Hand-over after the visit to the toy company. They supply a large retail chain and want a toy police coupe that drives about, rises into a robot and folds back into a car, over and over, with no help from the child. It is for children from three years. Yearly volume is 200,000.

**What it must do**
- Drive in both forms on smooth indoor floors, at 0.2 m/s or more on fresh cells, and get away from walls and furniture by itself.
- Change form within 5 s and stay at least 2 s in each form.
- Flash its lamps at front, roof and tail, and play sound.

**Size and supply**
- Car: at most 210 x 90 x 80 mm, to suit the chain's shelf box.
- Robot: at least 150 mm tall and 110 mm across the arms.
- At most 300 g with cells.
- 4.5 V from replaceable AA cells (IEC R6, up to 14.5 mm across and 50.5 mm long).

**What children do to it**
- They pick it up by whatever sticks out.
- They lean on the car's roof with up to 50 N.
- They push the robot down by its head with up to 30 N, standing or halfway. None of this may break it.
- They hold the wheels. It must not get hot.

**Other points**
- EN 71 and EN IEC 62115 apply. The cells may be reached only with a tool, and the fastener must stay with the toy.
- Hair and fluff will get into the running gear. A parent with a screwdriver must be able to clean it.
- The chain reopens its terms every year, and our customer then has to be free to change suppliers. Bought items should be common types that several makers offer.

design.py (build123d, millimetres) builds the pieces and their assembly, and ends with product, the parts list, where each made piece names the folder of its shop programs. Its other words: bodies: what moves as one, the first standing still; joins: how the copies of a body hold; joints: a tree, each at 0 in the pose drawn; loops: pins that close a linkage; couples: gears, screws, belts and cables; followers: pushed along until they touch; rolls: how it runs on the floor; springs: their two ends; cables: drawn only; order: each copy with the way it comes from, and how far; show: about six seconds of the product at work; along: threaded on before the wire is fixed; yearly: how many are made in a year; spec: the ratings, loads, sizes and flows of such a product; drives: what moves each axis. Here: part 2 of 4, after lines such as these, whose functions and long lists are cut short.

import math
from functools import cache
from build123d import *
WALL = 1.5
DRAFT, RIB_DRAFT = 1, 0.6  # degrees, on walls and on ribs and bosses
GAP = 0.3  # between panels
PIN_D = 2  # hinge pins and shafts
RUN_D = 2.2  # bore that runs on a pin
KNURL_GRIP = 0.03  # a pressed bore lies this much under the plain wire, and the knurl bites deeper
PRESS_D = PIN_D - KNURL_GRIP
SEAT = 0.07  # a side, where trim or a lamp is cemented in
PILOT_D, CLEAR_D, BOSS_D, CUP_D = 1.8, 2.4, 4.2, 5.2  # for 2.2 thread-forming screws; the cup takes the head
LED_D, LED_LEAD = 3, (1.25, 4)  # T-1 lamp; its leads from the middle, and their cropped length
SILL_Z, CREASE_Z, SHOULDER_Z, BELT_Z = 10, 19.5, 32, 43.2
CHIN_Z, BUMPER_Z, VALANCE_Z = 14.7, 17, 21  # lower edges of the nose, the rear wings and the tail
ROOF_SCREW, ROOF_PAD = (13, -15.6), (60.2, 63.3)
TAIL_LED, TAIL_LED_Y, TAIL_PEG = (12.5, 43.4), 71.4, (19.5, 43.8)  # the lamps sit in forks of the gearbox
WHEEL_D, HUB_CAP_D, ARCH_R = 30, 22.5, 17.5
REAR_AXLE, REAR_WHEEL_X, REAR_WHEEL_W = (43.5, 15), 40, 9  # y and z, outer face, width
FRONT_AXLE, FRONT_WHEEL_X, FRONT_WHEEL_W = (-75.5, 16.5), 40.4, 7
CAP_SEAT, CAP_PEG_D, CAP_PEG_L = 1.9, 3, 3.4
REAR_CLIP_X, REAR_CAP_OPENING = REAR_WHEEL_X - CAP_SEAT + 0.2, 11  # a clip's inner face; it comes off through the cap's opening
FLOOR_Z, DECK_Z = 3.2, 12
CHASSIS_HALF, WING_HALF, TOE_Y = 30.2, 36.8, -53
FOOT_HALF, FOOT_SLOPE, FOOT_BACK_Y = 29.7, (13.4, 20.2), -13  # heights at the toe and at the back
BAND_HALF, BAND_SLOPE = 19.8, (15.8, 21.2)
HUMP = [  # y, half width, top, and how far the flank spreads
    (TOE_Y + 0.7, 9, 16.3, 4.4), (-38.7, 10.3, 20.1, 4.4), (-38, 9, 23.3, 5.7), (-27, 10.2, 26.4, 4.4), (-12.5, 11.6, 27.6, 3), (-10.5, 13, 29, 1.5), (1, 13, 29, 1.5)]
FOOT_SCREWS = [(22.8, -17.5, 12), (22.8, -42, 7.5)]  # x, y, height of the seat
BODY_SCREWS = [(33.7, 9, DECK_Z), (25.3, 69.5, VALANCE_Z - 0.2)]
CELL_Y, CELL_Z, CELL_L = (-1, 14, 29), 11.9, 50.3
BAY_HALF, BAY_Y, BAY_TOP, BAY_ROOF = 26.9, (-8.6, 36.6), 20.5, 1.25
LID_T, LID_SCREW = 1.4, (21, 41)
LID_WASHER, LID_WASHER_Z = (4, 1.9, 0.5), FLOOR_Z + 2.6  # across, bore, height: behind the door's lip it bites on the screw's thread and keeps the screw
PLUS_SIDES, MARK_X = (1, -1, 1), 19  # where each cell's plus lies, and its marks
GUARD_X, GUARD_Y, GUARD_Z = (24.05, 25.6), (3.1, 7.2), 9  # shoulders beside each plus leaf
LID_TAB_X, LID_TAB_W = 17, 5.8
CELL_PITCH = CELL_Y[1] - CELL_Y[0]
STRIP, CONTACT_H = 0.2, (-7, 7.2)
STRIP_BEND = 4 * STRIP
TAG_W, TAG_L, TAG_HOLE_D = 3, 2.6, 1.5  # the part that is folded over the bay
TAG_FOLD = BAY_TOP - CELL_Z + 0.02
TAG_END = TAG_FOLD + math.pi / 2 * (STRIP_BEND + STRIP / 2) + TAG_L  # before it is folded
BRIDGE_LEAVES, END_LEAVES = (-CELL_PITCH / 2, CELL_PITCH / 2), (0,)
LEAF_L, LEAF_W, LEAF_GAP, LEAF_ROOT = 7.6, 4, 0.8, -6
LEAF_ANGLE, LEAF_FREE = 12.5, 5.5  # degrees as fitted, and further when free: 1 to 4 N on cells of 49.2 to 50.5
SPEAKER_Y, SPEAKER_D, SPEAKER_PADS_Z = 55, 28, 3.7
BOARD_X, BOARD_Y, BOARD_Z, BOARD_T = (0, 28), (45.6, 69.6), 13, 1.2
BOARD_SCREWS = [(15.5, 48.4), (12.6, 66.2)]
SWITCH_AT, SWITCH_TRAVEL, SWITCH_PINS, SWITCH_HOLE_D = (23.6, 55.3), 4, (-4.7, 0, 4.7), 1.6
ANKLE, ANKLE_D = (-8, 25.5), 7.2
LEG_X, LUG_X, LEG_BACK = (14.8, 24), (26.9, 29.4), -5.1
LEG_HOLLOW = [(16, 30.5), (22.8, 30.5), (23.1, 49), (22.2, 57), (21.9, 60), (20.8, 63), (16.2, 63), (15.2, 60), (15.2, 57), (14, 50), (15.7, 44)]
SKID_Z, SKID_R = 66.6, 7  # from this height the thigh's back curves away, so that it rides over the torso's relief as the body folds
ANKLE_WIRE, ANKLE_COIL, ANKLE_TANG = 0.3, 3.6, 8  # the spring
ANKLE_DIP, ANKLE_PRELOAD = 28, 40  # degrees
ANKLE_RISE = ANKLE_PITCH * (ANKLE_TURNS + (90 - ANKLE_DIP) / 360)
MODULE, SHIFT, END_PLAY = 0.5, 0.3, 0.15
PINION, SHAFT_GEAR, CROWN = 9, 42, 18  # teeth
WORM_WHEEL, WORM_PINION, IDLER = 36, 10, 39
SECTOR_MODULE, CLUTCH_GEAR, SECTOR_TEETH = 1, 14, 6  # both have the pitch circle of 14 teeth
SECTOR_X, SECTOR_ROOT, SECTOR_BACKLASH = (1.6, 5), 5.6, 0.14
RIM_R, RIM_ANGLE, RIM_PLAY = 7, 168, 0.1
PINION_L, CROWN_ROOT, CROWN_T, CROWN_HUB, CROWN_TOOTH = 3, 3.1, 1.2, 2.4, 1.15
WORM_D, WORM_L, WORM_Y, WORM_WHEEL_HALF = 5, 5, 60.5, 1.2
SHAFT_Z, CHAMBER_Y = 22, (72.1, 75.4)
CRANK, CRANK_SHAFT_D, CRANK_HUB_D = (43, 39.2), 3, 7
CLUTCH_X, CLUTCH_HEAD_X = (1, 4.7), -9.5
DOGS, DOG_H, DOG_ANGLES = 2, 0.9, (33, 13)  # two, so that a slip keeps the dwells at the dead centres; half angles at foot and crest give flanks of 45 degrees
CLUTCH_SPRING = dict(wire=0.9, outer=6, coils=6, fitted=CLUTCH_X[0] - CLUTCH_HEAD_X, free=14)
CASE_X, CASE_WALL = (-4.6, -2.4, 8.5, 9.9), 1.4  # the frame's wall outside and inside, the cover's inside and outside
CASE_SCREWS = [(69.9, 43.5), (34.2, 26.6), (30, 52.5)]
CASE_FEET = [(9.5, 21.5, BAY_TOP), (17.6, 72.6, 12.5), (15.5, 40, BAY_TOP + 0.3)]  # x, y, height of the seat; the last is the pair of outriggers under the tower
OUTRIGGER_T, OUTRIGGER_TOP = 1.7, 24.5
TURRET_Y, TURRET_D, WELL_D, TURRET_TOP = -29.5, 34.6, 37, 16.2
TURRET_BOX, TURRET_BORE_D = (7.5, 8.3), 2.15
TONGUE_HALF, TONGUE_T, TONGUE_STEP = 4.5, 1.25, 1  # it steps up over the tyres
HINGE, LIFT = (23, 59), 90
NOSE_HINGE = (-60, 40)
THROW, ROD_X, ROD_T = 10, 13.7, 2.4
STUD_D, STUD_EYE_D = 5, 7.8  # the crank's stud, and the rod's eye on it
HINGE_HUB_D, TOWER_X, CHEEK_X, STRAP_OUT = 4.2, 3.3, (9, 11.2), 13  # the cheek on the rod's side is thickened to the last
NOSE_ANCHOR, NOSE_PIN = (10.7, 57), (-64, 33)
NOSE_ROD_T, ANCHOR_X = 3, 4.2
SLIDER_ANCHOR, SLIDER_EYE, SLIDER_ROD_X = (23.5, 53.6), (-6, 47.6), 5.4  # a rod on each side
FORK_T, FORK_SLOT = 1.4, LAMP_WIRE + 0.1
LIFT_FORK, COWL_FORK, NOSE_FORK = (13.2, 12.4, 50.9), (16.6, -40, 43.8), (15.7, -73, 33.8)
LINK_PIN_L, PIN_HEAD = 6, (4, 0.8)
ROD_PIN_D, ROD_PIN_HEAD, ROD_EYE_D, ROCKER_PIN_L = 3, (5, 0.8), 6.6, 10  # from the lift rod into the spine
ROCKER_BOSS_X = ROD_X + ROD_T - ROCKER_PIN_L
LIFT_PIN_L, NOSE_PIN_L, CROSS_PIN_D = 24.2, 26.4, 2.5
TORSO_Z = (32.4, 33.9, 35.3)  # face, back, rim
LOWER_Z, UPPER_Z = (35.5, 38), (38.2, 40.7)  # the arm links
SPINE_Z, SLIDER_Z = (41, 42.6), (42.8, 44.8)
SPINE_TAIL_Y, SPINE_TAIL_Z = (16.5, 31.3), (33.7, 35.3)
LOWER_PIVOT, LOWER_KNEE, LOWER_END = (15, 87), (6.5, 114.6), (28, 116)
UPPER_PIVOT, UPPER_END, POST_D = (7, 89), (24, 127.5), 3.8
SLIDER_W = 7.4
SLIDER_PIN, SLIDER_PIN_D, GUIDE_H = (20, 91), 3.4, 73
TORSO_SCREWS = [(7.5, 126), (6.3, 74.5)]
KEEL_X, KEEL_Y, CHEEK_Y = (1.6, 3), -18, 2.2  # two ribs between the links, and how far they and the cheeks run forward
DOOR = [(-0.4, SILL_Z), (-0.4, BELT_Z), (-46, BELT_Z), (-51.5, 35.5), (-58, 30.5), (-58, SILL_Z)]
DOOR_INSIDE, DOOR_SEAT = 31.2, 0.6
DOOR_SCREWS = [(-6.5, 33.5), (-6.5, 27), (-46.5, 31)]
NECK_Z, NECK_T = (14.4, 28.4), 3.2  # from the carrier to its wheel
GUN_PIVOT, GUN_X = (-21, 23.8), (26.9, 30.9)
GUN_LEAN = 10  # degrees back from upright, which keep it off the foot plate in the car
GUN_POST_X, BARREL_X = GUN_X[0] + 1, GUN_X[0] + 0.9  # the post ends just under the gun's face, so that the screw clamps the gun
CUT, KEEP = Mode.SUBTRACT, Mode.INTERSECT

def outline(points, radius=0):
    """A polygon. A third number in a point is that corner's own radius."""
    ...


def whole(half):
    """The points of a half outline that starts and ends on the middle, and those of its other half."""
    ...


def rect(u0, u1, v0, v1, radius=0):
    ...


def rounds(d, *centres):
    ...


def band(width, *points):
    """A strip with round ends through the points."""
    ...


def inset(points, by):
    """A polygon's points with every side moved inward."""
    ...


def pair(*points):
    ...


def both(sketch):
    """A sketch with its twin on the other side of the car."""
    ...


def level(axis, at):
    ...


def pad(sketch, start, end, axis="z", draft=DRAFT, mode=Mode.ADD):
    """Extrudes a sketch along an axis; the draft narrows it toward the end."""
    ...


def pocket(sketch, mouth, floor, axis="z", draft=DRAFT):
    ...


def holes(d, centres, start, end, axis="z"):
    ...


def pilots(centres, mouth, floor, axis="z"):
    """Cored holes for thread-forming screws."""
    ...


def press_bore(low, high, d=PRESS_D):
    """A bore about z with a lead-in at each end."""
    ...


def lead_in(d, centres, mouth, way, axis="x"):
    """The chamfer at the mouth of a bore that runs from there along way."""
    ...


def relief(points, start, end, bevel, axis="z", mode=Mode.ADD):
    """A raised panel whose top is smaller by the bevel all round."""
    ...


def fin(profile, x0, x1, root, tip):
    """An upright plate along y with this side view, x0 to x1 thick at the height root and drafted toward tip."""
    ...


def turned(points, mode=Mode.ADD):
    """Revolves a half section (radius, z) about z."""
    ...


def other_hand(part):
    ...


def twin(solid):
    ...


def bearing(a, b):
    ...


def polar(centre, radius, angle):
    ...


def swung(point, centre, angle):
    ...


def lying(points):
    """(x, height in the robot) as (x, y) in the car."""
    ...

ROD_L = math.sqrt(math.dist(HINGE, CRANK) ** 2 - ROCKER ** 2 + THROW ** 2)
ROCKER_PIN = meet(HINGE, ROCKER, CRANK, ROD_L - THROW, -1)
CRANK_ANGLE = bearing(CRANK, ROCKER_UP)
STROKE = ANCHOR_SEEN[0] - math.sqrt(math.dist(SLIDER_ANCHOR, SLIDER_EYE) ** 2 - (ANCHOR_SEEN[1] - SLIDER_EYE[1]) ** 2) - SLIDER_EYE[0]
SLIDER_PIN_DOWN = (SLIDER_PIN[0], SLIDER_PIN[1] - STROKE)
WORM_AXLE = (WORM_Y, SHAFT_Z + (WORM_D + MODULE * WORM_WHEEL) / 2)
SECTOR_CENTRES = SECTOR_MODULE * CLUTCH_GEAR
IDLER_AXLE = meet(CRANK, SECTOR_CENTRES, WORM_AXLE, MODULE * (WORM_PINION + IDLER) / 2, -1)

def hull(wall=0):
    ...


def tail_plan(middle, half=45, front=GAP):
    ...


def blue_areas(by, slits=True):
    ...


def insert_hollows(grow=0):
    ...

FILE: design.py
def make_torso_insert():
    """The five ribbed blue plates and the two hip slits, on one web behind the torso."""
    face, back = TORSO_Z[:2]
    web = [(0, 77), (6.4, 77), (6.4, 78.2), (14, 78.2), (16, 71.3), (20.4, 71.3), (20.4, 81.5), (11, 81.5), (10.4, 86), (13.2, 93), (14.6, 102), (22.6, 109.2),
           (23.5, 118), (23.5, 120.6), (17.6, 121.6), (15, 121.6), (14, 113.5), (0, 113.5)]
    ribs = [[(5.7, 109.6), (5.7, 104.8), (6.2, 103.6), (4.6, 96.6), (4.6, 94)], [(7.6, 109.6), (7.8, 104.8), (8.1, 103.6), (7.3, 96.4), (6.4, 92)],
            [(9.4, 109.6), (10.2, 104.8), (10, 103.6), (9.9, 96.4), (8.4, 91.4)], [(17.6, 117.6), (21.8, 119.6)], [(18, 115.4), (21.8, 117.2)], [(19.3, 113.4), (21.7, 114.6)]]
    flutes = [[(0.7, 87.4), (0.7, 79)], [(2.1, 86), (2.1, 79.7)], [(3.5, 84.8), (3.5, 81)]]
    with BuildPart() as insert:
        pad(outline(lying(whole(web))), back, back + 1.2, draft=0)
        for area in blue_areas(SEAT):
            pad(outline(area), back, face - 0.5, draft=RIB_DRAFT)
        for area in blue_areas(SEAT + 0.06, False):
            relief(area, face - 0.5, face - 2, 0.35)
        pocket(insert_hollows(), back + 1.2, face - 0.2)
        for run in ribs:
            pocket(both(band(0.5, *lying(run))), face - 2, face - 1.7, draft=0)
        pocket(outline(lying(whole([(0, 88.7), (6.4, 82.7), (6.4, 77), (0, 77)]))), face - 2, face - 1.6, draft=0)  # the diamond's fluted field lies under a chevron
        for run in flutes:
            pocket(both(band(0.5, *lying(run))), face - 1.6, face - 1.3, draft=0)
        pad(rounds(6, *lying(pair(UPPER_PIVOT))), back + 1.2, UPPER_Z[0] - 0.1)  # seats of the upper links
        pocket(rounds(POST_D + 0.1, *lying(pair(UPPER_PIVOT))), UPPER_Z[0], back + 1.2)
    return insert.part


def make_spine():
    """The black frame behind the torso: it carries the links and the slider, and hangs on the lift hinge."""
    (low, high), (step, end), (under, over) = SPINE_Z, SPINE_TAIL_Y, SPINE_TAIL_Z
    plate = [(0, 65.5), (15, 65.5, 1), (15, 79), (23.4, 80, 1), (23.4, 94.2, 2), (16.6, 95), (16, 101), (20, 112), (20, 124, 3), (8.4, 131), (8.4, 141), (0, 141)]
    cheek = outline([(CHEEK_Y, high - 0.5), (CHEEK_Y, high + 1.4), (14, 49.5), (20.5, 50.5), (HINGE[0] - 2.1, HINGE[1]), (HINGE[0] + 2, HINGE[1] + 0.6),
                     (ROCKER_PIN[0] + 2.8, ROCKER_PIN[1] + 0.8), (end - 0.1, under), (step + 0.8, under), (step + 0.8, high - 0.5)])
    with BuildPart() as spine:
        pad(outline(lying(whole(plate))), low, high, draft=0)
        pad(rect(-20, 20, step + 0.2, end, 1), under, over, draft=0)
        pad(outline([(step + 0.2, under), (step + 1.8, under), (step + 1.6, high), (step - 1, high), (step - 1, low), (step, low)]), -CHEEK_X[1], CHEEK_X[1], "x", 0)
        pad(outline(whole([(0, 29.6), (5.8, 29.6), (5.8, 23), (7, 23), (7, 30.8), (0, 30.8)])), under, under - 2, draft=0)  # guard rib
        pocket(rect(-5.8, 5.8, 25.2, 29.6), under, over, draft=0)  # the window that it frames
        add(twin(fin(cheek + rounds(HINGE_HUB_D, HINGE) + rounds(ROD_EYE_D, ROCKER_PIN), CHEEK_X[0] - 0.15, CHEEK_X[1] + 0.15, under, 62)))
        pad(both(rect(*KEEL_X, KEEL_Y, step + 0.5) + rect(CHEEK_X[0] + 0.3, CHEEK_X[1] - 0.3, CHEEK_Y, step + 0.5)), low, over + 0.3, draft=RIB_DRAFT)
        y, z = ROCKER_PIN
        pad(band(HINGE_HUB_D - 0.1, HINGE, ROCKER_PIN), CHEEK_X[1] - 0.5, STRAP_OUT, "x", 0)
        pad(rounds(ROD_EYE_D - 0.6, ROCKER_PIN), CHEEK_X[1] - 0.5, ROD_X - 0.1, "x", 0)
        add(fin(rounds(ROD_EYE_D - 0.8, ROCKER_PIN) + outline([(y - 2.9, z), (y + 2.9, z), (y + 3, under), (y - 3.2, under)]), ROCKER_BOSS_X - 0.1, CHEEK_X[0] + 0.5, under, 52))  # the rod pin's seat
        y, z = NOSE_HINGE
        ear = outline([(y - 2.5, high), (y - 2.45, z - 2.5, 2.4), (y + 2, z - 2.5, 2.4), (y + 6, low), (y + 6, high)])
        add(twin(fin(ear, 6.1, 8.4, high, 37)))
        pad(rounds(POST_D, *lying(pair(UPPER_PIVOT))), low, LOWER_Z[0] + 1)
        pad(rounds(BOSS_D + 0.3, *pair(ROOF_SCREW)), high, ROOF_PAD[0], draft=RIB_DRAFT)
        pad(rounds(4, *lying([(0, GUIDE_H)])), high, SLIDER_Z[1] + 0.15, draft=0)
        for (x, y, z), slot in ((LIFT_FORK, FORK_SLOT), *[(at, 2 * FORK_SLOT) for at in pair(COWL_FORK)]):
            pad(rect(x - slot / 2 - 1.6, x + slot / 2 + 1.3, y - FORK_T / 2, y + FORK_T / 2), high, z + 1.8, draft=RIB_DRAFT)
            pocket(rect(x - slot / 2, x + slot / 2, y - FORK_T, y + FORK_T), z + 1.8, max(z - 1.6, high + 0.6), draft=0)
        pocket(both(band(SLIDER_PIN_D + 0.25, *lying([SLIDER_PIN, SLIDER_PIN_DOWN]))), high, low, draft=0)
        pocket(band(NOSE_ROD_T + 0.8, *lying([(0, 100), (0, 143)])), high, low, draft=0)  # way for the nose rod
        pilots(pair(ROOF_SCREW), ROOF_PAD[0], ROOF_PAD[0] - 7.5)
        pocket(rounds(2.4, *pair(ROOF_SCREW)), low, ROOF_PAD[0] - 7.5)
        pad(rounds(BOSS_D, *lying([(0, GUIDE_H)])), low, low - WALL)
        pilots(lying([(0, GUIDE_H)]), SLIDER_Z[1] + 0.15, low - WALL)
        holes(CLEAR_D, lying(pair(*TORSO_SCREWS)), high, low)
        holes(PRESS_D, [HINGE], -13, 0, "x")
        holes(PIN_D + 0.05, [HINGE], 0, STRAP_OUT, "x")  # the loaded eye bears no press
        holes(ROD_PIN_D - KNURL_GRIP, [ROCKER_PIN], ROCKER_BOSS_X - 1, ROD_X, "x")
        lead_in(ROD_PIN_D - KNURL_GRIP, [ROCKER_PIN], ROD_X - 0.1, -1)
        holes(PIN_HEAD[0] + 0.6, [swung(NOSE_ANCHOR, HINGE, LIFT)], -8, -13, "x")  # the nose rod's anchor pin goes in through this
        holes(PIN_D + 0.05, [NOSE_HINGE], -10, 10, "x")
    return spine.part


def make_slider():
    """Drawn down the spine as the body rises; its two pins spread the arms"""
    low, high = SLIDER_Z
    h = SLIDER_PIN[1]
    with BuildPart() as slider:
        pad(band(SLIDER_W, *lying(pair(SLIDER_PIN))) + band(7.6, *lying([(0, h - 1.5), (0, GUIDE_H + 1)])) + rounds(6.6, *lying([(0, GUIDE_H - 0.3)])), low, high, draft=0)
        pad(rect(-SLIDER_ROD_X - 0.1, SLIDER_ROD_X + 0.1, SLIDER_EYE[0] - 4, SLIDER_EYE[0] + 2.8), low, high, draft=0)
        pocket(band(4.25, *lying([(0, GUIDE_H - 0.3), (0, GUIDE_H + STROKE + 0.3)])), high, low, draft=0)
        pocket(band(NOSE_ROD_T + 1, *lying([(0, GUIDE_H), (0, GUIDE_H - 5)])), high, high - 0.7, draft=0)  # clears the nose rod's eye
        pad(rounds(SLIDER_PIN_D, *lying(pair(SLIDER_PIN))), low, UPPER_Z[0] + 0.1, draft=RIB_DRAFT)
        lug = outline([(SLIDER_EYE[0] - 5.5, high - 0.5), (SLIDER_EYE[0] - 1.6, SLIDER_EYE[1] + 1.7), (SLIDER_EYE[0] + 2.42, SLIDER_EYE[1]), (SLIDER_EYE[0] + 2.6, high - 0.5)])
        add(twin(fin(lug + rounds(4.8, SLIDER_EYE), SLIDER_ROD_X - 3.3, SLIDER_ROD_X - 0.1, low, 52)))
        holes(PRESS_D, [SLIDER_EYE], -12, 12, "x")
    return slider.part


def rod(points, width, eyes=(4.6, 4.6), pins=(PIN_D, PIN_D), thick=ROD_T):
    """A flat acetal rod with an eye at each end, in the (y, z) plane."""
    ends = points[0], points[-1]
    with BuildPart() as bar:
        pad(band(width, *points) + [rounds(eye, at) for eye, at in zip(eyes, ends)], 0, thick, "x", 0)
        for pin, at in zip(pins, ends):
            holes(pin + RUN_D - PIN_D, [at], 0, thick, "x")
    return bar.part


def make_lift_rod():
    return rod([(0, 0), (ROD_L, 0)], 5, (STUD_EYE_D, ROD_EYE_D), (STUD_D, ROD_PIN_D))


def make_slider_rod():
    return rod([SLIDER_ANCHOR, (20.4, 49.3), (14, 46.8), SLIDER_EYE], 4.4)  # bowed round the hinge and the roof's edge


def make_nose_rod():
    return rod([NOSE_ANCHOR, (0, 59.2), (-22, 53.4), (-44, 43), NOSE_PIN], 5, (5.1, 5.1), (PIN_D, CROSS_PIN_D), NOSE_ROD_T)  # arched over the slider


# ---------------------------------------------------------------- arms
def ribbed_link(plan, flutes, pivot, end, layer):
    low, high = layer
    with BuildPart() as link:
        pad(plan + rounds(7, *lying([pivot])), low, high, draft=0)
        for run in flutes:
            pocket(band(2.6, *lying(run)), low, low + 0.5, draft=0)
            pocket(band(2.6, *lying(run)), high, high - 0.5, draft=0)
        holes(POST_D + 0.25, lying([pivot]), low, high)
        holes(RUN_D, lying([end]), low, high)
    return link.part


def between(a, b, *shares):
    return [(a[0] + (b[0] - a[0]) * s, a[1] + (b[1] - a[1]) * s) for s in shares]


def make_upper_link():
    x, h = SLIDER_PIN
    with BuildPart() as link:
        plan = band(5.2, *lying([UPPER_PIVOT, UPPER_END])) + band(6.8, *lying([(UPPER_PIVOT[0] + 2, h - 1.4), (x - 1, h), (x + 0.4, h)]))
        add(ribbed_link(plan, [between(UPPER_PIVOT, UPPER_END, 0.25, 0.88)], UPPER_PIVOT, UPPER_END, UPPER_Z))
        pocket(band(SLIDER_PIN_D + 0.2, *lying([(x - 1.2, h), (x + 0.7, h)])), *UPPER_Z, draft=0)
    return link.part


def make_lower_link():
    plan = band(4.4, *lying([LOWER_PIVOT, (10.6, 98), LOWER_KNEE])) + band(6.6, *lying([LOWER_KNEE, (LOWER_END[0] - 1, LOWER_END[1])])) + rounds(5.6, *lying([LOWER_END]))
    return ribbed_link(plan, [between(LOWER_KNEE, LOWER_END, 0.1, 0.78)], LOWER_PIVOT, LOWER_END, LOWER_Z)


def door_panel(by):
    return inset([(y, z + 2.3 * (z == SILL_Z)) for y, z in DOOR], by)


@cache
def make_left_door():
    with BuildPart() as door:
        pad(outline(DOOR), DOOR_INSIDE, 41, "x")
        add(hull(), mode=KEEP)
        pocket(rect(-70, 10, 0, SILL_Z + 2.4), DOOR_INSIDE - 1, 37.4, "x")  # the sill lies on the chassis' wing
        with BuildPart(mode=CUT):
            pad(outline(door_panel(1.3)), DOOR_INSIDE, 41, "x")
            add(Pos(-1.6, 0, 0) * hull(), mode=KEEP)
            pad(rounds(BOSS_D + 0.2, *DOOR_SCREWS), 40, DOOR_INSIDE + WALL, "x", mode=CUT)
        pocket(rect(-60, -54.8, NECK_Z[0] - 0.2, NECK_Z[1] + 0.2), DOOR_INSIDE, DOOR_INSIDE + NECK_T + GAP, "x", 0)  # for the carrier's neck
        pilots(DOOR_SCREWS, DOOR_INSIDE + WALL, DOOR_INSIDE + DOOR_SEAT + 6.5, "x")
    return door.part


def make_right_door():
    return other_hand(make_left_door())


def tyre_section(width, lip=0):
    """A wheel's half section (radius, depth from its outer face), open toward the car."""
    r = WHEEL_D / 2
    face = [(0, -CAP_SEAT), (HUB_CAP_D / 2 + 0.1, -CAP_SEAT), (HUB_CAP_D / 2 + 0.3, -0.3, 0.3), (r - 2.2, 0, 3), (r - 0.1, -0.6, 1.2)]
    tread = [(r, 1 - width), (r + lip, 0.9 - width), (r + lip, -width)] if lip else [(r, 1 - width), (r, -width)]
    return [*face, *tread, (r - 1.4, -width), (r - 1.5, -CAP_SEAT - 1.2), (0, -CAP_SEAT - 1.2)]


def on_axle(axle, x):
    """From a piece built along z to the car: its z points to +x."""
    return level("x", x).location * Pos(*axle)


@cache
def make_left_carrier():
    """The black back of the door, with the dummy front wheel, the lugs for both links and the gun's post."""
    inside, (gun_y, gun_z) = DOOR_INSIDE, GUN_PIVOT
    with BuildPart() as wheel:
        turned(tyre_section(FRONT_WHEEL_W, 0.15))
        pad(rounds(5, (0, 0)) + rounds(2, *[polar((0, 0), 10, 90 * k + 45) for k in range(4)]), -CAP_SEAT - 1.2, -CAP_SEAT - 2.6, draft=0)
        holes(CAP_PEG_D + 2 * SEAT, [(0, 0)], 0, -7)
    with BuildPart() as carrier:
        pad(outline(door_panel(1.45)), inside, inside + WALL, "x", 0)
        add(on_axle(FRONT_AXLE, FRONT_WHEEL_X) * wheel.part)
        with BuildPart():
            pad(outline([(inside, -55), (inside, -59.5, 3), (inside + 3.4, -63), (inside + 6.4, -63), (inside + 6.4, -60.6), (inside + NECK_T, -58.4), (inside + NECK_T, -55)]), 13, 30, draft=0)
            pad(outline([(-55, NECK_Z[0]), (-65, NECK_Z[0]), (-65, 25), (-58, NECK_Z[1]), (-55, NECK_Z[1])]), inside - 1, 40, "x", 0, KEEP)
        for z in (NECK_Z[0] + 1.5, sum(NECK_Z) / 2, NECK_Z[1] - 1.5):  # ribs that lead the neck into the plate
            pad(outline([(inside + 1, -55.5), (inside + 4.6, -55.5), (inside + 4.6, -48), (inside + 1, -34)]), z - 0.6, z + 0.6, draft=0)
        for end, low, high, root in ((UPPER_END, LOWER_Z[1] - 3.6, UPPER_Z[0] - 0.1, (122.6, 129.8)), (LOWER_END, LOWER_Z[1] + 0.1, UPPER_Z[1] + 1, (110.5, 120))):
            with BuildPart():
                pad(outline(lying([(inside + 0.5, root[0]), (inside + 0.5, root[1]), (end[0], end[1] + 2.6), (end[0] - 0.6, end[1] - 2.5)])) + rounds(5.2, *lying([end])), low, high, draft=0)
                pad(rect(-60, -20, low, high), inside + 0.5, 10, "x", mode=KEEP)
            holes(PRESS_D, lying([end]), low - 1, high + 1)
        pad(rounds(7, GUN_PIVOT), inside, GUN_X[1], "x", 0)
        pad(rounds(4, GUN_PIVOT), inside, GUN_POST_X, "x")
        for y0, y1, z0, z1 in ((-9.5, -6, 7, 8.3), (-20, -16.5, -4, -2.65)):  # two stops, between which the gun can't turn
            corners = [(gun_y + y, gun_z + z) for y, z in ((y0, z0), (y1, z0), (y1, z1), (y0, z1))]
            pad(outline([swung(corner, GUN_PIVOT, -GUN_LEAN) for corner in corners]), inside, GUN_X[0] + 1.4, "x", 0)
        pilots([GUN_PIVOT], GUN_POST_X, inside + WALL, "x")
        pocket(rounds(4.6, *DOOR_SCREWS), inside, inside + DOOR_SEAT, "x", 0)
        holes(CLEAR_D, DOOR_SCREWS, inside, inside + 4, "x")
    return carrier.part


def make_right_carrier():
    return other_hand(make_left_carrier())


@cache
def make_left_gun():
    """Screwed fast to the carrier: it lies along the door in the car and stands up in the robot."""
    out, back = GUN_X

    def at(points):
        return [(GUN_PIVOT[0] - along, GUN_PIVOT[1] + up) for along, up in points]

    with BuildPart() as gun:
        pad(outline(at([(0, -4.4), (6, -4.4), (8, -2.6), (21, -2.6), (22, 4.6), (17, 7), (6, 7), (0, 4)])) + rounds(8.2, GUN_PIVOT), back, out + 0.9, "x", 0)
        relief(at([(5, -3.4), (8, -2), (20.4, -2), (21, 4), (16.6, 6.3), (6.4, 6.3)]), out + 0.9, out - 0.3, 0.9, "x")
        for along in (9.5, 13, 16.5):
            relief(at([(along - 1.1, 0), (along + 1.1, 0), (along + 1.1, 4.6), (along - 1.1, 4.6)]), out - 0.3, out - 1, 0.4, "x")
        for up, start, end, width, nose in ((-0.6, 19.8, 33, 3.6, 0.45), (2.4, 19.8, 30.5, 3, 0), (-0.6, 32, 37, 2.6, 1.1)):  # barrels, and the muzzle, rounded
            pad(rounds(width, (BARREL_X, GUN_PIVOT[1] + up)), GUN_PIVOT[0] - start, GUN_PIVOT[0] - end, "y", 0)
            if nose:
                fillet(gun.faces().sort_by(Axis.Y)[0].edges(), nose)
        pad(rounds(8.2, GUN_PIVOT) - rounds(6.3, GUN_PIVOT), out + 0.9, out - 0.9, "x", 0)
        pocket(outline(at([(6.5, -1.2), (19.4, -1.2), (19.8, 3.6), (16.4, 5.4), (6.5, 5.4)])), back, out + 1.4, "x")
        holes(4.25, [GUN_PIVOT], out - 1, back, "x")
    return gun.part


def make_right_gun():
    return other_hand(make_left_gun())


@cache
def make_hub_cap():
    r = HUB_CAP_D / 2
    with BuildPart() as cap:
        turned([(r - 1.5, 0), (r, 0), (r - 0.1, 1.5, 0.5), (r - 1.3, 1.5, 0.5)])
        star = [polar((0, 0), radius, 72 * k + angle) for k in range(5) for radius, angle in ((r - 0.7, 82), (r - 0.7, 98), (5, 126))]
        relief(star, 0, 1.9, 0.5)
        pad(rounds(5.4, (0, 0)), 1.9, 2.3, draft=30)
        holes(1, [polar((0, 0), 4.3, 90 + 72 * k) for k in range(5)], 1.9, 1.5)
        pad(rounds(CAP_PEG_D, (0, 0)), 0, -CAP_PEG_L, draft=0)
        chamfer(cap.faces().sort_by(Axis.Z)[0].edges(), 0.4)
    return cap.part


def make_rear_hub_cap():
    """Open in the middle, so that a screwdriver reaches the wheel's clip."""
    with BuildPart() as cap:
        add(make_hub_cap())
        holes(REAR_CAP_OPENING, [(0, 0)], -CAP_PEG_L - 1, 3)
    return cap.part


def make_rear_wheel():
    reach = REAR_WHEEL_X - CHASSIS_HALF - 0.2
    with BuildPart() as wheel:
        turned(tyre_section(REAR_WHEEL_W))
        pad(rounds(5.6, (0, 0)), -CAP_SEAT - 1, -reach)
        holes(RUN_D, [(0, 0)], 0, -reach)
    return wheel.part


# ---------------------------------------------------------------- legs, drawn standing
def behind_skid(grow=0):
    """The room behind the thigh's rounded back, in side view."""
    return rect(LEG_BACK - SKID_R, LEG_BACK + 1, SKID_Z, SKID_Z + SKID_R + 1) - rounds(2 * (SKID_R - grow), (LEG_BACK - SKID_R, SKID_Z))


@cache
def make_left_leg():
    back, face = LEG_BACK, LEG_BACK - 4.2
    shin = [(LEG_X[0], ANKLE[1]), (LEG_X[1], ANKLE[1]), (LEG_X[1], 34.4), (24.5, 35.5), (24.5, 44), (24.7, 49), (23.6, 57), (13.2, 57), (12.5, 50), (14.2, 44), (14.2, 34)]
    thigh = [(56, 12.4, 23.2, 2.8, 5.6), (58.5, 11.6, 24.3, 3.3, 6.6), (71, 14.4, 21.2, 3.3, 5.2), (72.3, 15.6, 20.2, 3.4, 4.6)]  # z, x from, x to, depth of the sides and of the front
    details = [  # outline, rise, bevel
        ([(14.8, 29.6), (23.85, 29.6), (23.85, 32.3), (14.8, 32.3)], 1.7, 0.5),
        ([(14.7, 33), (23.85, 33), (23.85, 34.4), (14.7, 34.4)], 0.7, 0.3),
        ([(14.6, 43.3), (24.2, 43.3), (24, 39.5), (21.8, 36), (19.4, 34.7), (17, 36), (14.8, 39.5)], 1.5, 0.3),  # shield
        ([(17.9, 35.8), (20.9, 35.8), (20.9, 43), (17.9, 43)], 2.2, 0.5),
        ([(13.3, 50), (14, 56.2), (15.6, 56.2), (14.9, 50.4), (16.6, 44), (15, 44)], 1.3, 0.4),  # calf
        ([(24, 49.6), (22.9, 56.2), (21.4, 56.2), (22.4, 50), (21.7, 44), (23.3, 44)], 1.3, 0.4),
        ([(15.6, 51), (16.8, 56.2), (20.2, 56.2), (21.7, 50.4), (20.9, 44), (17.3, 44)], 1.8, 0.9),
        *[([(x, z), (x + 1.4, z), (x + 1.4, z + 0.8), (x, z + 0.8)], 0.6, 0.2) for x in (14.5, 22.8) for z in (35, 36.2)],  # ribs beside the shield
    ]
    with BuildPart() as leg:
        relief(shin, back, face, 0.12, "y")
        for z, x0, x1, flank, depth in thigh:
            with BuildSketch(level("z", z)):
                bevel, side = (x1 - x0) * 0.3, back - flank
                add(outline([(x0, back), (x1, back), (x1 - 0.2, side), (x1 - bevel, back - depth, 2), (x0 + bevel, back - depth, 2), (x0 + 0.2, side)]))
        loft(ruled=True)
        pocket(behind_skid(), 10, 26, "x", 0)
        for points, rise, bevel in details:
            relief(points, face + 0.01, face - rise, bevel, "y")
        for window in ([(15.8, 42.2), (17.7, 42.2), (17.7, 37.2), (16, 39.8)], [(23, 42.2), (21.1, 42.2), (21.1, 37.2), (22.8, 39.8)]):
            pocket(outline(window), face - 1.5, face - 0.5, "y", 0)
        pad(outline([(18.2, 45), (19.8, 45), (20.7, 51.6, 1.3), (17.3, 51.6, 1.3)]), face - 1.8, face - 2.1, "y", 0)  # the frame of the shin's three vents
        for z, half in ((45.8, 0.5), (47.7, 0.8), (49.6, 1)):
            pocket(rect(19 - half, 19 + half, z, z + 1.2, 0.3), face - 2.1, face - 1.3, "y", 0)
        pocket(outline(LEG_HOLLOW), back, face + 1.1, "y", 3)
        pad(rounds(ANKLE_D, ANKLE), *LEG_X, "x", 0)
        spring_seat = rect(LEG_X[1] - 0.5, LUG_X[0] - 0.15, ANKLE[1] - 1, ANKLE[1] + ANKLE_TANG + 0.5)
        pad(spring_seat, ANKLE[0] + (ANKLE_COIL + ANKLE_WIRE) / 2 + 0.02, back + 0.5, "y", 0)
        holes(RUN_D - 0.05, [ANKLE], 10, LEG_X[1], "x")
    return leg.part


def make_right_leg():
    return other_hand(make_left_leg())


def foot_height(y, slope=FOOT_SLOPE):
    return slope[0] + (slope[1] - slope[0]) * (y - TOE_Y) / (FOOT_BACK_Y - TOE_Y)


def make_ankle_spring():
    """A close-wound torsion spring about z: one tang lies against the leg, the other on the foot plate"""
    r, wire = ANKLE_COIL / 2, ANKLE_WIRE / 2
    with BuildPart() as spring:
        pad(rounds(2 * (r + wire) + 0.02, (0, 0)) - rounds(2 * (r - wire) - 0.02, (0, 0)), -wire - 0.01, ANKLE_RISE + wire + 0.01, draft=0)
        for angle, z, way in ((0, 0, -90), (90 - ANKLE_DIP, ANKLE_RISE, 180 - ANKLE_DIP)):
            with BuildSketch(Plane((*polar((0, 0), r, angle), z), z_dir=(*polar((0, 0), 1, way), 0))):
                Circle(wire)
            extrude(amount=ANKLE_TANG)
    return spring.part


# ---------------------------------------------------------------- chassis
def tub_plan(by):
    return tail_plan(79.8 - by, CHASSIS_HALF - by, TOE_Y + 0.4 + by)


def lid_tabs(start, end, play=0):
    """The battery door's two tabs in plan, measured from the bay's front wall."""
    return both(rect(LID_TAB_X - LID_TAB_W / 2 - play, LID_TAB_X + LID_TAB_W / 2 + play, BAY_Y[0] + start, BAY_Y[0] + end))


def cell_guards(side):
    """The shoulders at one end of the bay: only a cell's pip passes between them, so a reversed cell makes no contact"""
    (face, back), (near, far) = GUARD_X, GUARD_Y
    contacts = [(CELL_Y[1] - side * CELL_PITCH / 2, CELL_PITCH / 2 + 5.1), (CELL_Y[1] + side * CELL_PITCH, 5.1)]
    with BuildPart() as guards:
        for y, way in ((y, way) for plus, y in zip(PLUS_SIDES, CELL_Y) if plus == side for way in SIDES):
            end = far + (way * (y - CELL_Y[1]) > 0)  # the outer ones run into the wall
            plan = rect(side * face, side * (BAY_HALF + 0.5), y + way * near, y + way * end)
            pad(plan - [rect(side * back, side * 30, at - half, at + half) for at, half in contacts], BAY_TOP - 1, GUARD_Z, draft=RIB_DRAFT)
        pocket(outline([(side * face, GUARD_Z + 2), (side * face, GUARD_Z), (side * (face + 0.8), GUARD_Z)]), -20, 50, "y", 0)  # lead-in
    return guards.part


def make_chassis():
    floor, top, bay_front, bay_back = FLOOR_Z + WALL, VALANCE_Z - 0.2, *BAY_Y
    with BuildPart() as chassis:
        pad(tub_plan(0), top, FLOOR_Z)
        pocket(outline([(73, FLOOR_Z), (83, FLOOR_Z), (83, 10)]), -35, 35, "x", 0)
        with BuildPart(mode=CUT):
            pad(tub_plan(WALL), top, floor)
            pocket(outline([(72.4, floor), (83, floor), (83, 11.9)]), -35, 35, "x", 0)
        pocket(rect(-35, 35, -60, bay_back), top, DECK_Z, draft=1)
        wing = [(CHASSIS_HALF - 1, TOE_Y), (WING_HALF, TOE_Y, 1), (WING_HALF, 0), (WING_HALF - 0.4, 0), (WING_HALF - 0.4, 14, 2), (CHASSIS_HALF - 1, 16)]
        pad(both(outline(wing)), DECK_Z, DECK_Z - WALL, draft=0)
        # battery bay for three IEC R6 cells
        pad(rect(-BAY_HALF - 1.4, BAY_HALF + 1.4, bay_front - 1.4, bay_back + 1.4), floor, BAY_TOP, draft=RIB_DRAFT)
        pad(both(rect(BAY_HALF, CHASSIS_HALF - 0.6, bay_front - 1.2, bay_back + 1.2)), floor, DECK_Z, draft=RIB_DRAFT)
        pad(both(rect(BAY_HALF, CHASSIS_HALF - 0.6, bay_back + 0.2, bay_back + 1.2)), DECK_Z, BAY_TOP, draft=0)
        pocket(rect(-BAY_HALF, BAY_HALF, bay_front, bay_back), FLOOR_Z, BAY_TOP - BAY_ROOF, draft=RIB_DRAFT)
        for side in (1, -1):
            for y0, y1 in ((-23, -20.1), (5.1, 9.9), (20.1, 23)):  # ribs between the contacts
                pad(rect(side * (BAY_HALF - 1.2), side * (BAY_HALF + 0.5), CELL_Y[1] + side * y0, CELL_Y[1] + side * y1), BAY_TOP - 1, floor + 1.7, draft=RIB_DRAFT)
            add(cell_guards(side))
            for y in (CELL_Y[1] - side * CELL_PITCH / 2, CELL_Y[1] + side * CELL_PITCH):  # the contacts' tags pass these slots and are folded over
                pocket(rect(side * (BAY_HALF - 0.85), side * (BAY_HALF - 0.17), y - TAG_W / 2 - 0.15, y + TAG_W / 2 + 0.15), BAY_TOP - BAY_ROOF, BAY_TOP, draft=0)
        for side, y in zip(PLUS_SIDES, CELL_Y):  # plus and minus, sunk in the bay's roof
            marks = both(rect(MARK_X - 2.5, MARK_X + 2.5, y - 0.5, y + 0.5)) + rect(side * MARK_X - 0.5, side * MARK_X + 0.5, y - 2.5, y + 2.5)
            pocket(marks, BAY_TOP - BAY_ROOF, BAY_TOP - BAY_ROOF + 0.3, draft=0)
        pocket(lid_tabs(-1.5, 0.5, GAP), FLOOR_Z, floor + 1.5, draft=0)
        pocket(lid_tabs(-3.6, -1.45, GAP), floor + 1, floor - 0.3, draft=0)
        pad(rounds(BOSS_D + 0.4, LID_SCREW) + rect(LID_SCREW[0] - 0.7, LID_SCREW[0] + 0.7, bay_back + 1, LID_SCREW[1]), floor + 2, 13.6)
        pad(rounds(9.4, LID_SCREW) + rect(LID_SCREW[0] - 4.7, LID_SCREW[0] + 4.7, bay_back + 0.3, LID_SCREW[1]), floor, floor + 3)
        pocket(band(6.9, LID_SCREW, (LID_SCREW[0], bay_back - 2)), FLOOR_Z, floor + 1.7)
        pilots([LID_SCREW], floor + 1.7, 13.6)
        # turret well, and the tongue over it that carries both shafts
        pad(rounds(45, (0, TURRET_Y)) & rect(-30, 30, -60, bay_front - 0.2), FLOOR_Z, FLOOR_Z - 1.4, draft=10)
        under, step = TURRET_TOP + END_PLAY, TURRET_TOP + END_PLAY + TONGUE_STEP
        pad(rounds(WELL_D + 2.6, (0, TURRET_Y)), floor, 10)
        pad(rect(-TONGUE_HALF - 0.1, TONGUE_HALF + 0.1, TURRET_Y + WELL_D / 2 - 0.6, bay_front - 1), floor, step)
        pocket(rounds(WELL_D, (0, TURRET_Y)), FLOOR_Z - 1.4, step, draft=RIB_DRAFT)
        pad(rounds(2 * TONGUE_HALF, (0, TURRET_Y)) + rect(-TONGUE_HALF, TONGUE_HALF, TURRET_Y, TURRET_Y + 7.2), under, under + TONGUE_T, draft=0)
        pad(rect(-TONGUE_HALF, TONGUE_HALF, TURRET_Y + 5.8, bay_front - 1), step, step + TONGUE_T, draft=0)
        pad(both(rect(3.1, TONGUE_HALF - 0.1, TURRET_Y + 8.5, bay_front - 1)), step + TONGUE_T, BAY_TOP - 0.2)
        pad(rect(-3.4, 3.4, TURRET_Y + 8.5, TURRET_Y + 10.3), step + TONGUE_T, SHAFT_Z + 1)
        pocket(band(RUN_D, (0, SHAFT_Z), (0, SHAFT_Z + 2)), TURRET_Y + 8, TURRET_Y + 11, "y", 0)
        holes(TURRET_BORE_D, [(0, TURRET_Y)], 10, 20)
        # speaker seat and grille, switch slot, bosses
        pad(rounds(SPEAKER_D - 0.5, (0, SPEAKER_Y)), FLOOR_Z, FLOOR_Z - 0.9, draft=20)
        pad(rounds(SPEAKER_D + 2.6, (0, SPEAKER_Y)) - rounds(SPEAKER_D + GAP, (0, SPEAKER_Y)), floor, floor + 2, draft=0)
        pocket(rounds(SPEAKER_D - 4, (0, SPEAKER_Y)), floor, floor - 1, draft=0)
        holes(2.6, [(0, SPEAKER_Y), *[polar((0, SPEAKER_Y), r, 360 * k / n) for r, n in ((4.7, 7), (9.3, 14)) for k in range(n)]], 0, floor)
        pocket(rect(SWITCH_AT[0] - 2, SWITCH_AT[0] + 2, SWITCH_AT[1] - 4.5, SWITCH_AT[1] + 4.5, 0.8), FLOOR_Z, floor, draft=0)
        for x, y, z in [*[(*at, BOARD_Z) for at in BOARD_SCREWS], CASE_FEET[1]]:
            pad(rounds(BOSS_D + 0.1, (x, y)), floor, z)
            pilots([(x, y)], z, floor + 0.6)
        x, y, z = CASE_FEET[2]
        pad(both(rounds(BOSS_D + 0.4, (x, y)) + rect(x - 2.3, x + 2.3, bay_back + 0.6, y)), floor, z, draft=RIB_DRAFT)  # posts under the gearbox's outriggers
        pilots(pair((x, y)), z, floor + WALL)
        holes(CLEAR_D, pair(CASE_FEET[0]), BAY_TOP, CELL_Z)
        for x, y, z in [*FOOT_SCREWS, BODY_SCREWS[1]]:
            pad(rounds(CUP_D + 2.8, *pair((x, y))), floor, z)
            pocket(rounds(CUP_D + 0.2, *pair((x, y))), FLOOR_Z, z - WALL)
        holes(CLEAR_D, pair(*FOOT_SCREWS, *BODY_SCREWS), FLOOR_Z, top)
        holes(PRESS_D, [REAR_AXLE], -35, 35, "x")
    return chassis.part

def make_battery_door():
    low, high = FLOOR_Z, FLOOR_Z + LID_T
    with BuildPart() as door:
        pad(rect(-BAY_HALF + 0.3, BAY_HALF - 0.3, BAY_Y[0] + 0.4, BAY_Y[1] - 0.2, 0.5) + band(6.4, LID_SCREW, (LID_SCREW[0], BAY_Y[1] - 2)), low, high, draft=0)
        pad(rounds(6.4, LID_SCREW), high, high + 1.8)
        pocket(rounds(4.4, LID_SCREW), low, low + 1.9, draft=0)
        holes(CLEAR_D, [LID_SCREW], low, high + 2)
        holes(LID_WASHER[0] + 0.3, [LID_SCREW], LID_WASHER_Z, high + 2)
        pad(lid_tabs(-1.2, 0.5), low, high, draft=0)
        pad(lid_tabs(-3.1, 1.6), high, high + 1.2, draft=0)
        for y, rise in ((CELL_Y[1] - CELL_PITCH / 2, 3.8), (CELL_Y[1] + CELL_PITCH / 2, 3.8), (BAY_Y[1] - 0.8, 3)):  # ribs between the cells
            pad(rect(-BAY_HALF + 2, BAY_HALF - 2, y - 0.5, y + 0.5), high, high + rise, draft=RIB_DRAFT)
        for x in (14, 17, 20):  # thumb grip
            pocket(rect(x - 0.6, x + 0.6, CELL_Y[1] - 6, CELL_Y[1] + 6), low, low + 0.4, draft=0)
    return door.part


def contact_blank(leaves, tag_end=TAG_END):
    (low, high), half = CONTACT_H, leaves[-1] + 5
    return whole([(0, low), (half, low, 0.5), (half, high, 0.5), (TAG_W / 2, high), (TAG_W / 2, tag_end), (0, tag_end)])


def flange(x, width, root, angle, length):
    """Strip that leaves the flat at y = root, bends up by the angle, or down if that is negative, and runs straight on."""
    way = math.copysign(1, angle)
    centre, radii = (root, STRIP / 2 + way * (STRIP_BEND + STRIP / 2)), (STRIP_BEND, STRIP_BEND + STRIP)
    with BuildSketch(level("x", x)) as section:
        with BuildLine():
            for r in radii:
                bend = CenterArc(centre, r, -90 * way, angle)
                PolarLine(bend @ 1, length, angle)
            Line((root, 0), (root, STRIP))
            Line(*[polar(polar(centre, r, angle - 90 * way), length, angle) for r in radii])
        make_face()
    return extrude(section.sketch, width / 2, both=True)


def contact(leaves, folded=True):
    """A battery contact lying flat, y upward from the cells' axes, with a lanced leaf for each cell and a solder tag"""
    with BuildPart() as plate:
        pad(outline(contact_blank(leaves, TAG_FOLD if folded else TAG_END)), 0, STRIP, draft=0)
        if folded:
            flange(0, TAG_W, TAG_FOLD, -90, TAG_L)
            holes(TAG_HOLE_D, [(0, -STRIP_BEND - TAG_L / 2)], TAG_FOLD, TAG_END, "y")
        else:
            holes(TAG_HOLE_D, [(0, TAG_END - TAG_L / 2)], 0, STRIP)
        for x in leaves:
            pocket(rect(x - LEAF_W / 2 - LEAF_GAP, x + LEAF_W / 2 + LEAF_GAP, LEAF_ROOT, LEAF_ROOT + LEAF_L + 1.5 * LEAF_GAP), 0, STRIP, draft=0)
            flange(x, LEAF_W, LEAF_ROOT, LEAF_ANGLE, LEAF_L)
    return plate.part


def make_bridge_contact():
    return contact(BRIDGE_LEAVES)


def make_end_contact():
    return contact(END_LEAVES)


def hump(wall):
    rows = [(HUMP[0][0] - 1, *HUMP[0][1:]), *[(y + 0.7 * wall, *section) for y, *section in HUMP[1:-1]], (HUMP[-1][0] + 1, *HUMP[-1][1:])]
    with BuildPart() as solid:
        for y, half, z, flare in rows:
            with BuildSketch(level("y", y)):
                add(outline(whole([(0, 11), (half + flare - wall, 11), (half + 0.6 + 0.37 * flare - wall, z - 2 - wall * 0.6), (half - wall * 0.5, z - wall), (0, z - wall)])))
        loft(ruled=True)
        pad(rect(-20, 20, HUMP[0][0] + wall, HUMP[-1][0] + 0.3 - wall), 11, 32, mode=KEEP)
    return solid.part


def foot_body(wall):
    with BuildPart() as body:
        for half, slope, toe in ((FOOT_HALF, FOOT_SLOPE, TOE_Y), (BAND_HALF, BAND_SLOPE, TOE_Y + 0.4)):
            with BuildPart() as step:
                pad(rect(-half + wall, half - wall, toe + wall, FOOT_BACK_Y - wall), 11, 25)
                pad(outline([(-60, 0), (-60, foot_height(-60, slope) - wall), (0, foot_height(0, slope) - wall), (0, 0)]), -35, 35, "x", 0, KEEP)
                if half == FOOT_HALF and not wall:  # bevelled under the guns
                    chamfer(step.faces().sort_by(Axis.Z)[-1].edges().sort_by(SortBy.LENGTH)[:2], 0.8)
        add(hump(wall))
    return body.part


def make_foot_plate():
    wall = 1.25
    with BuildPart() as foot:
        add(foot_body(0))
        add(foot_body(wall), mode=CUT)
        y, z = ANKLE
        lug = outline([(FOOT_BACK_Y - 1, DECK_Z), (FOOT_BACK_Y - 0.8, 21), (y - 3, z + 3.5, 2.5), (y + 4, z + 3.5, 2.5), (y + 4.3, DECK_Z)])
        add(twin(fin(lug, LUG_X[0] - 0.05, FOOT_HALF - 0.05, DECK_Z, 30)))
        pocket(rect(-BAY_HALF - 1.6, BAY_HALF + 1.6, BAY_Y[0] - 1.8, 5), 10, BAY_TOP + 0.1, draft=RIB_DRAFT)
        pocket(rect(-40, 40, -60, 5), 0, DECK_Z + 0.05, draft=0)
        pocket(rect(-BAND_HALF + 1.3, BAND_HALF - 1.3, -60, TOE_Y + 2), 10, DECK_Z + 0.7, draft=0)
        pocket(band(3, (0, 15), (0, SHAFT_Z)), -2, 3, "y", 0)
        pocket(rect(-5, 5, BAY_Y[0] - 8, BAY_Y[0]), 10, BAY_TOP + 0.1, draft=RIB_DRAFT)
        for y, z in ((TURRET_Y, 26.9), (-2.5, 29.8)):  # caps
            pad(rounds(4.6, (0, y)), z - 1.9, z, draft=8)
        pad(rounds(4.4, (0, TURRET_Y)), 25.2, SHAFT_Z - 0.3)
        holes(TURRET_BORE_D, [(0, TURRET_Y)], 20, 25)
        lead_in(TURRET_BORE_D, [(0, TURRET_Y)], SHAFT_Z - 0.3, 1, "z")
        pad(rect(-1, 1, TURRET_Y + 8.5, TURRET_Y + 10.3), 26.4, SHAFT_Z + 1.15)  # closes the long shaft's front bearing
        for x, y, z in FOOT_SCREWS:
            pad(rounds(BOSS_D + 0.1, *pair((x, y))), foot_height(y) - 0.7, z)
            pilots(pair((x, y)), z, foot_height(y) - 1.3)
        for side in (1, -1):
            holes(PRESS_D, [ANKLE], side * 31, side * 11, "x")
    return foot.part


# ---------------------------------------------------------------- gears
def teeth(count, shift=0, backlash=0.07, module=MODULE):
    """Involute teeth of 20 degrees; the first points along x."""
    pressure, pitch = math.radians(20), module * count / 2
    base, tip, root = pitch * math.cos(pressure), pitch + module * (1 + shift), pitch - module * (1.25 - shift)
    low = max(base, root)

    def half(r):
        angle = math.acos(min(base / r, 1))
        return math.degrees((module * (math.pi / 2 + 2 * shift * math.tan(pressure)) - backlash) / 2 / pitch + math.tan(pressure) - pressure - math.tan(angle) + angle)

    with BuildSketch() as wheel:
        with BuildLine():
            for middle in (360 * k / count for k in range(count)):
                for side in (1, -1):
                    ThreePointArc(*[polar((0, 0), r, middle + side * half(r)) for r in (low, (low + tip) / 2, tip)])
                    if root < base:
                        Line(*[polar((0, 0), r, middle + side * half(low)) for r in (root, low)])
                Line(*[polar((0, 0), tip, middle + side * half(tip)) for side in (1, -1)])
                Line(polar((0, 0), root, middle + half(low)), polar((0, 0), root, middle + 360 / count - half(low)))
        make_face()
    return wheel.sketch


def make_pinion():
    with BuildPart() as gear:
        pad(teeth(PINION, SHIFT), 0, PINION_L, draft=0)
        press_bore(0, PINION_L)
    return gear.part


def make_shaft_gear():
    width = CHAMBER_Y[1] - CHAMBER_Y[0] - 0.3
    with BuildPart() as gear:
        pad(teeth(SHAFT_GEAR, -SHIFT), 0.3, width - 0.3, draft=0)
        pocket(rounds(16.6, (0, 0)), width - 0.3, 1.7, draft=0)
        pad(rounds(5, (0, 0)), 0, width, draft=0)
        press_bore(0, width)
    return gear.part


def make_crown_gear():
    """Face teeth for the pinion, their flanks flatter toward the rim; z = 0 is their root."""
    pitch = MODULE * CROWN / 2
    with BuildPart() as gear:
        pad(rounds(2 * pitch + 1.7, (0, 0)), -CROWN_T, 0, draft=0)
        pad(rounds(4.2, (0, 0)), 0, CROWN_HUB, draft=0)
        flanks = [level("x", r) * outline([(-foot, -0.1), (foot, -0.1), (land, CROWN_TOOTH), (-land, CROWN_TOOTH)]) for r, foot, land in ((pitch - 0.05, 0.6, 0.15), (pitch + 0.75, 0.86, 0.06))]
        tooth = loft(flanks, ruled=True, mode=Mode.PRIVATE)
        with PolarLocations(0, CROWN):
            add(tooth)
        press_bore(-CROWN_T, CROWN_HUB)
    return gear.part


def make_worm():
    """One start, right-handed; its lead angle of 5.7 degrees holds the body while it rises."""
    lead, tip, root = math.pi * MODULE, WORM_D / 2 + MODULE, WORM_D / 2 - 1.25 * MODULE
    slope = math.tan(math.radians(20))
    with BuildPart() as worm:
        pad(rounds(2 * tip, (0, 0)), -WORM_L / 2, WORM_L / 2, draft=0)
        groove = Plane.XZ * outline([(r, side * (lead / 4 + 0.03 + (r - WORM_D / 2) * slope)) for r, side in ((root, -1), (tip + 0.2, -1), (tip + 0.2, 1), (root, 1))])
        turn = Solid.sweep(groove.face(), Wire([Edge.make_helix(lead, lead, WORM_D / 2)]), is_frenet=True)
        for k in range(-2, 2):
            add(Pos(0, 0, k * lead) * turn, mode=CUT)
        holes(PRESS_D, [(0, 0)], -WORM_L / 2, WORM_L / 2)
        lead_in(PRESS_D, [(0, 0)], -WORM_L / 2, 1, "z")
    return worm.part


def make_worm_wheel():
    with BuildPart() as gear:
        pad(teeth(WORM_WHEEL), -WORM_WHEEL_HALF, WORM_WHEEL_HALF, draft=0)
        pad(rounds(4.4, (0, 0)), CASE_X[1] + END_PLAY, -WORM_WHEEL_HALF, draft=0)
        pad(teeth(WORM_PINION, SHIFT), WORM_WHEEL_HALF, CASE_X[2] - END_PLAY, draft=0)
        holes(RUN_D - 0.05, [(0, 0)], -3, 9)
    return gear.part


def fan(radius, middle, angle):
    """A slice of a disc, of less than half a turn."""
    with BuildSketch() as piece:
        with BuildLine():
            arc = CenterArc((0, 0), radius, middle - angle / 2, angle)
            Polyline(arc @ 1, (0, 0), arc @ 0)
        make_face()
    return piece.sketch


def coarse_teeth():
    """The full row of the sector and of the clutch gear, with a gap along x."""
    return teeth(CLUTCH_GEAR, 0, SECTOR_BACKLASH, SECTOR_MODULE).rotate(Axis.Z, 180 / CLUTCH_GEAR)


def make_idler():
    """The large gear, and on its face the sector, with the middle of the locking rim along x."""
    low, high = SECTOR_X
    with BuildPart() as gear:
        pad(teeth(IDLER, -SHIFT), high, CASE_X[2] - 0.4, draft=0)
        pad((coarse_teeth() & fan(9, 180, 360 * SECTOR_TEETH / CLUTCH_GEAR)) + rounds(2 * SECTOR_ROOT, (0, 0)) + fan(RIM_R, 0, RIM_ANGLE), low, high, draft=0)
        pocket(rounds(8.4, (0, 0)), low, low + 1.8)
        pocket(rounds(8.4, (0, 0)), CASE_X[2] - 0.4, high)
        pad(rounds(4.4, (0, 0)), CASE_X[1] + END_PLAY, CASE_X[2] - END_PLAY, draft=0)
        holes(RUN_D - 0.05, [(0, 0)], -3, 9)
    return gear.part


def dogs(grow):
    """The clutch's sloping teeth, from the crank's hub into the gear's face; their flanks point at the axis."""
    face = CLUTCH_X[1]
    foot, crest = [math.tan(math.radians(angle)) for angle in DOG_ANGLES]
    with BuildPart() as ring:
        flanks = [level("x", r) * outline([(-r * foot - grow, face), (r * foot + grow, face), (r * crest + grow, face - DOG_H - grow), (-r * crest - grow, face - DOG_H - grow)]) for r in (1, 4)]
        tooth = loft(flanks, ruled=True, mode=Mode.PRIVATE)
        with PolarLocations(0, DOGS):
            add(tooth)
        pad(rounds(CRANK_HUB_D - 0.2 + 8 * grow, (0, 0)), 0, face, draft=0, mode=KEEP)
    return ring.part


def make_clutch_gear():
    """Two pairs of its teeth are joined and hollowed to the sector's rim; they face the idler at the crank's dead centres."""
    hollows = [bearing(CRANK, IDLER_AXLE) - CRANK_ANGLE + turn for turn in (0, 180)]
    shoes = [fan(SECTOR_MODULE * (CLUTCH_GEAR / 2 + 0.9), angle, 360 / CLUTCH_GEAR) for angle in hollows]
    with BuildPart() as gear:
        pad(coarse_teeth().rotate(Axis.Z, hollows[0]) + shoes, *CLUTCH_X, draft=0)
        holes(2 * (RIM_R + RIM_PLAY), [polar((0, 0), SECTOR_CENTRES, angle) for angle in hollows], *CLUTCH_X)
        add(dogs(0.03), mode=CUT)
        holes(CRANK_SHAFT_D + 0.15, [(0, 0)], *CLUTCH_X)
    return gear.part


def make_crank():
    web, end = CASE_X[3] + 0.2, ROD_X + ROD_T + END_PLAY
    with BuildPart() as crank:
        pad(rounds(CRANK_HUB_D, (0, 0)), web, CLUTCH_X[1], draft=RIB_DRAFT)
        add(dogs(0))
        pad(outline([(1, -4.2), (THROW, -3.6), (THROW, 3.6), (1, 4.2)]) + rounds(8.8, (0, 0)) + rounds(STUD_EYE_D - 0.6, (THROW, 0)), web, ROD_X - 0.7, draft=0)
        pad(rounds(STUD_EYE_D - 1.2, (THROW, 0)), ROD_X - 0.7, ROD_X - 0.1, draft=0)
        pad(rounds(STUD_D, (THROW, 0)), ROD_X - 0.1, end, draft=0)
        holes(CRANK_SHAFT_D - KNURL_GRIP, [(0, 0)], 0, ROD_X)
        pilots([(THROW, 0)], end, web)
    return crank.part


def make_clutch_spring():
    with BuildPart() as spring:
        pad(rounds(CLUTCH_SPRING["outer"], (0, 0)) - rounds(CLUTCH_SPRING["outer"] - 2 * CLUTCH_SPRING["wire"], (0, 0)), 0, CLUTCH_SPRING["fitted"], draft=0)
    return spring.part


# ---------------------------------------------------------------- gearbox
CASE = [(38.5, 16.7, 1.6), (CHAMBER_Y[0], 16.7), (CHAMBER_Y[0], 36.8), (64, 38.6), (56, 43.6), (50, 46), (38.5, 36)]
CHAMBER = [(CHAMBER_Y[0] - 1.5, 9.4), (CHAMBER_Y[1] + 1.4, 9.4), (CHAMBER_Y[1] + 1.4, 36.8), (CHAMBER_Y[0] - 1.5, 36.8)]
GEAR_ROOMS = [(19.8, CRANK), (21.2, IDLER_AXLE), (19.9, WORM_AXLE)]  # across, centre


def case_plan(by=0):
    """The outline of the gear case, or that outline moved inward."""
    return outline(inset(CASE, by)) + [rounds(d + 2 * (CASE_WALL - by), centre) for d, centre in GEAR_ROOMS]


def chamber_room():
    return outline(inset(CHAMBER, CASE_WALL))


def rod_relief():
    return outline([(4, 52), (14, 53.4), (15, 58), (14.2, 63), (4, 63)])


def case_half(side):
    """What both halves share: gear room, tunnel over the long shaft, two feet, a tail lamp's fork and the tower that carries the lift hinge."""
    inside, outside = CASE_X[2:] if side > 0 else CASE_X[1::-1]
    foot_x, foot_y, foot_z = CASE_FEET[0]
    tower = outline([(36, 44), (41, 49), (31, 56.4), (HINGE[0] + 1, HINGE[1] + 1.7),
                     (NOSE_ANCHOR[0], NOSE_ANCHOR[1] + 2.3), (NOSE_ANCHOR[0], NOSE_ANCHOR[1] - 2.3), (20, 51.4), (28, 48.4), (33, 42)])
    with BuildPart() as half:
        pad(case_plan(), 0, outside, "x")
        pad(outline([(1.4, BAY_TOP + 0.1), (39.5, BAY_TOP + 0.1), (39.5, 30), (32.5, 27.6), (29, 25), (1.4, 25)]), 0, side * 2.9, "x", 0)
        pad(rect(foot_y - 3, foot_y + 3, foot_z, foot_z + WALL), 0, side * (foot_x + 3), "x", RIB_DRAFT)
        pocket(band(CLEAR_D, (side * foot_x, foot_y), (side * (foot_x + 5), foot_y)), 35, foot_z - 1, draft=0)
        x, y, z = CASE_FEET[2]
        taper = (x - BOSS_D / 2) * math.tan(math.radians(RIB_DRAFT))
        ribs = rect(y - 3.9, y - 2.4, z - taper, OUTRIGGER_TOP) + rect(y + 2.4, y + 4.3, 17 if side > 0 else z - taper, OUTRIGGER_TOP)
        pad(rect(y - 3.9, y + 4.3, z - taper, z + OUTRIGGER_T + taper) + ribs, 0, side * (x + 2.6), "x", RIB_DRAFT)
        pocket(band(CLEAR_D, (side * x, y), (side * (x + 5), y)), 30, z - 1, draft=0)
        x, z = TAIL_LED
        pad(rect(TAIL_LED_Y + 1, TAIL_LED_Y + 2.6, 36, z + 2.7), 0, side * (x + 2.4), "x", RIB_DRAFT)
        pocket(band(LED_D + 2 * SEAT, (side * x, z), (side * (x + 5), z)), TAIL_LED_Y, TAIL_LED_Y + 3, "y", 0)
        pad(tower + rounds(4.6, NOSE_ANCHOR) + rounds(HINGE_HUB_D, HINGE), 0, side * TOWER_X, "x")
        pad(band(HINGE_HUB_D - 0.1, HINGE, (HINGE[0] + 4.4, HINGE[1] - 2)), 0, side * CHEEK_X[0], "x")
        pad(rounds(4.4, NOSE_ANCHOR), side * TOWER_X, side * ANCHOR_X, "x")
        pad(rounds(4.6, SLIDER_ANCHOR), side * TOWER_X, side * (SLIDER_ROD_X - 0.1), "x")
        pad(rounds(5.2, *CASE_SCREWS[:2]) + band(4, CASE_SCREWS[0], (71, 37.6)), 0, TOWER_X if side > 0 else -2, "x")
        pocket(case_plan(CASE_WALL + 0.1), 0, inside, "x")
        pocket(rect(0, 38, BAY_TOP, SHAFT_Z + 1.5), 0, side * 1.5, "x", 0)
        pocket(rod_relief(), 0, side * (NOSE_ROD_T / 2 + 0.15), "x", 0)
        pocket(rounds(RUN_D + 0.1, HINGE), side * CHEEK_X[0], 0, "x", RIB_DRAFT)
        holes(PRESS_D, [NOSE_ANCHOR], 0, side * 10, "x")
    return half.part
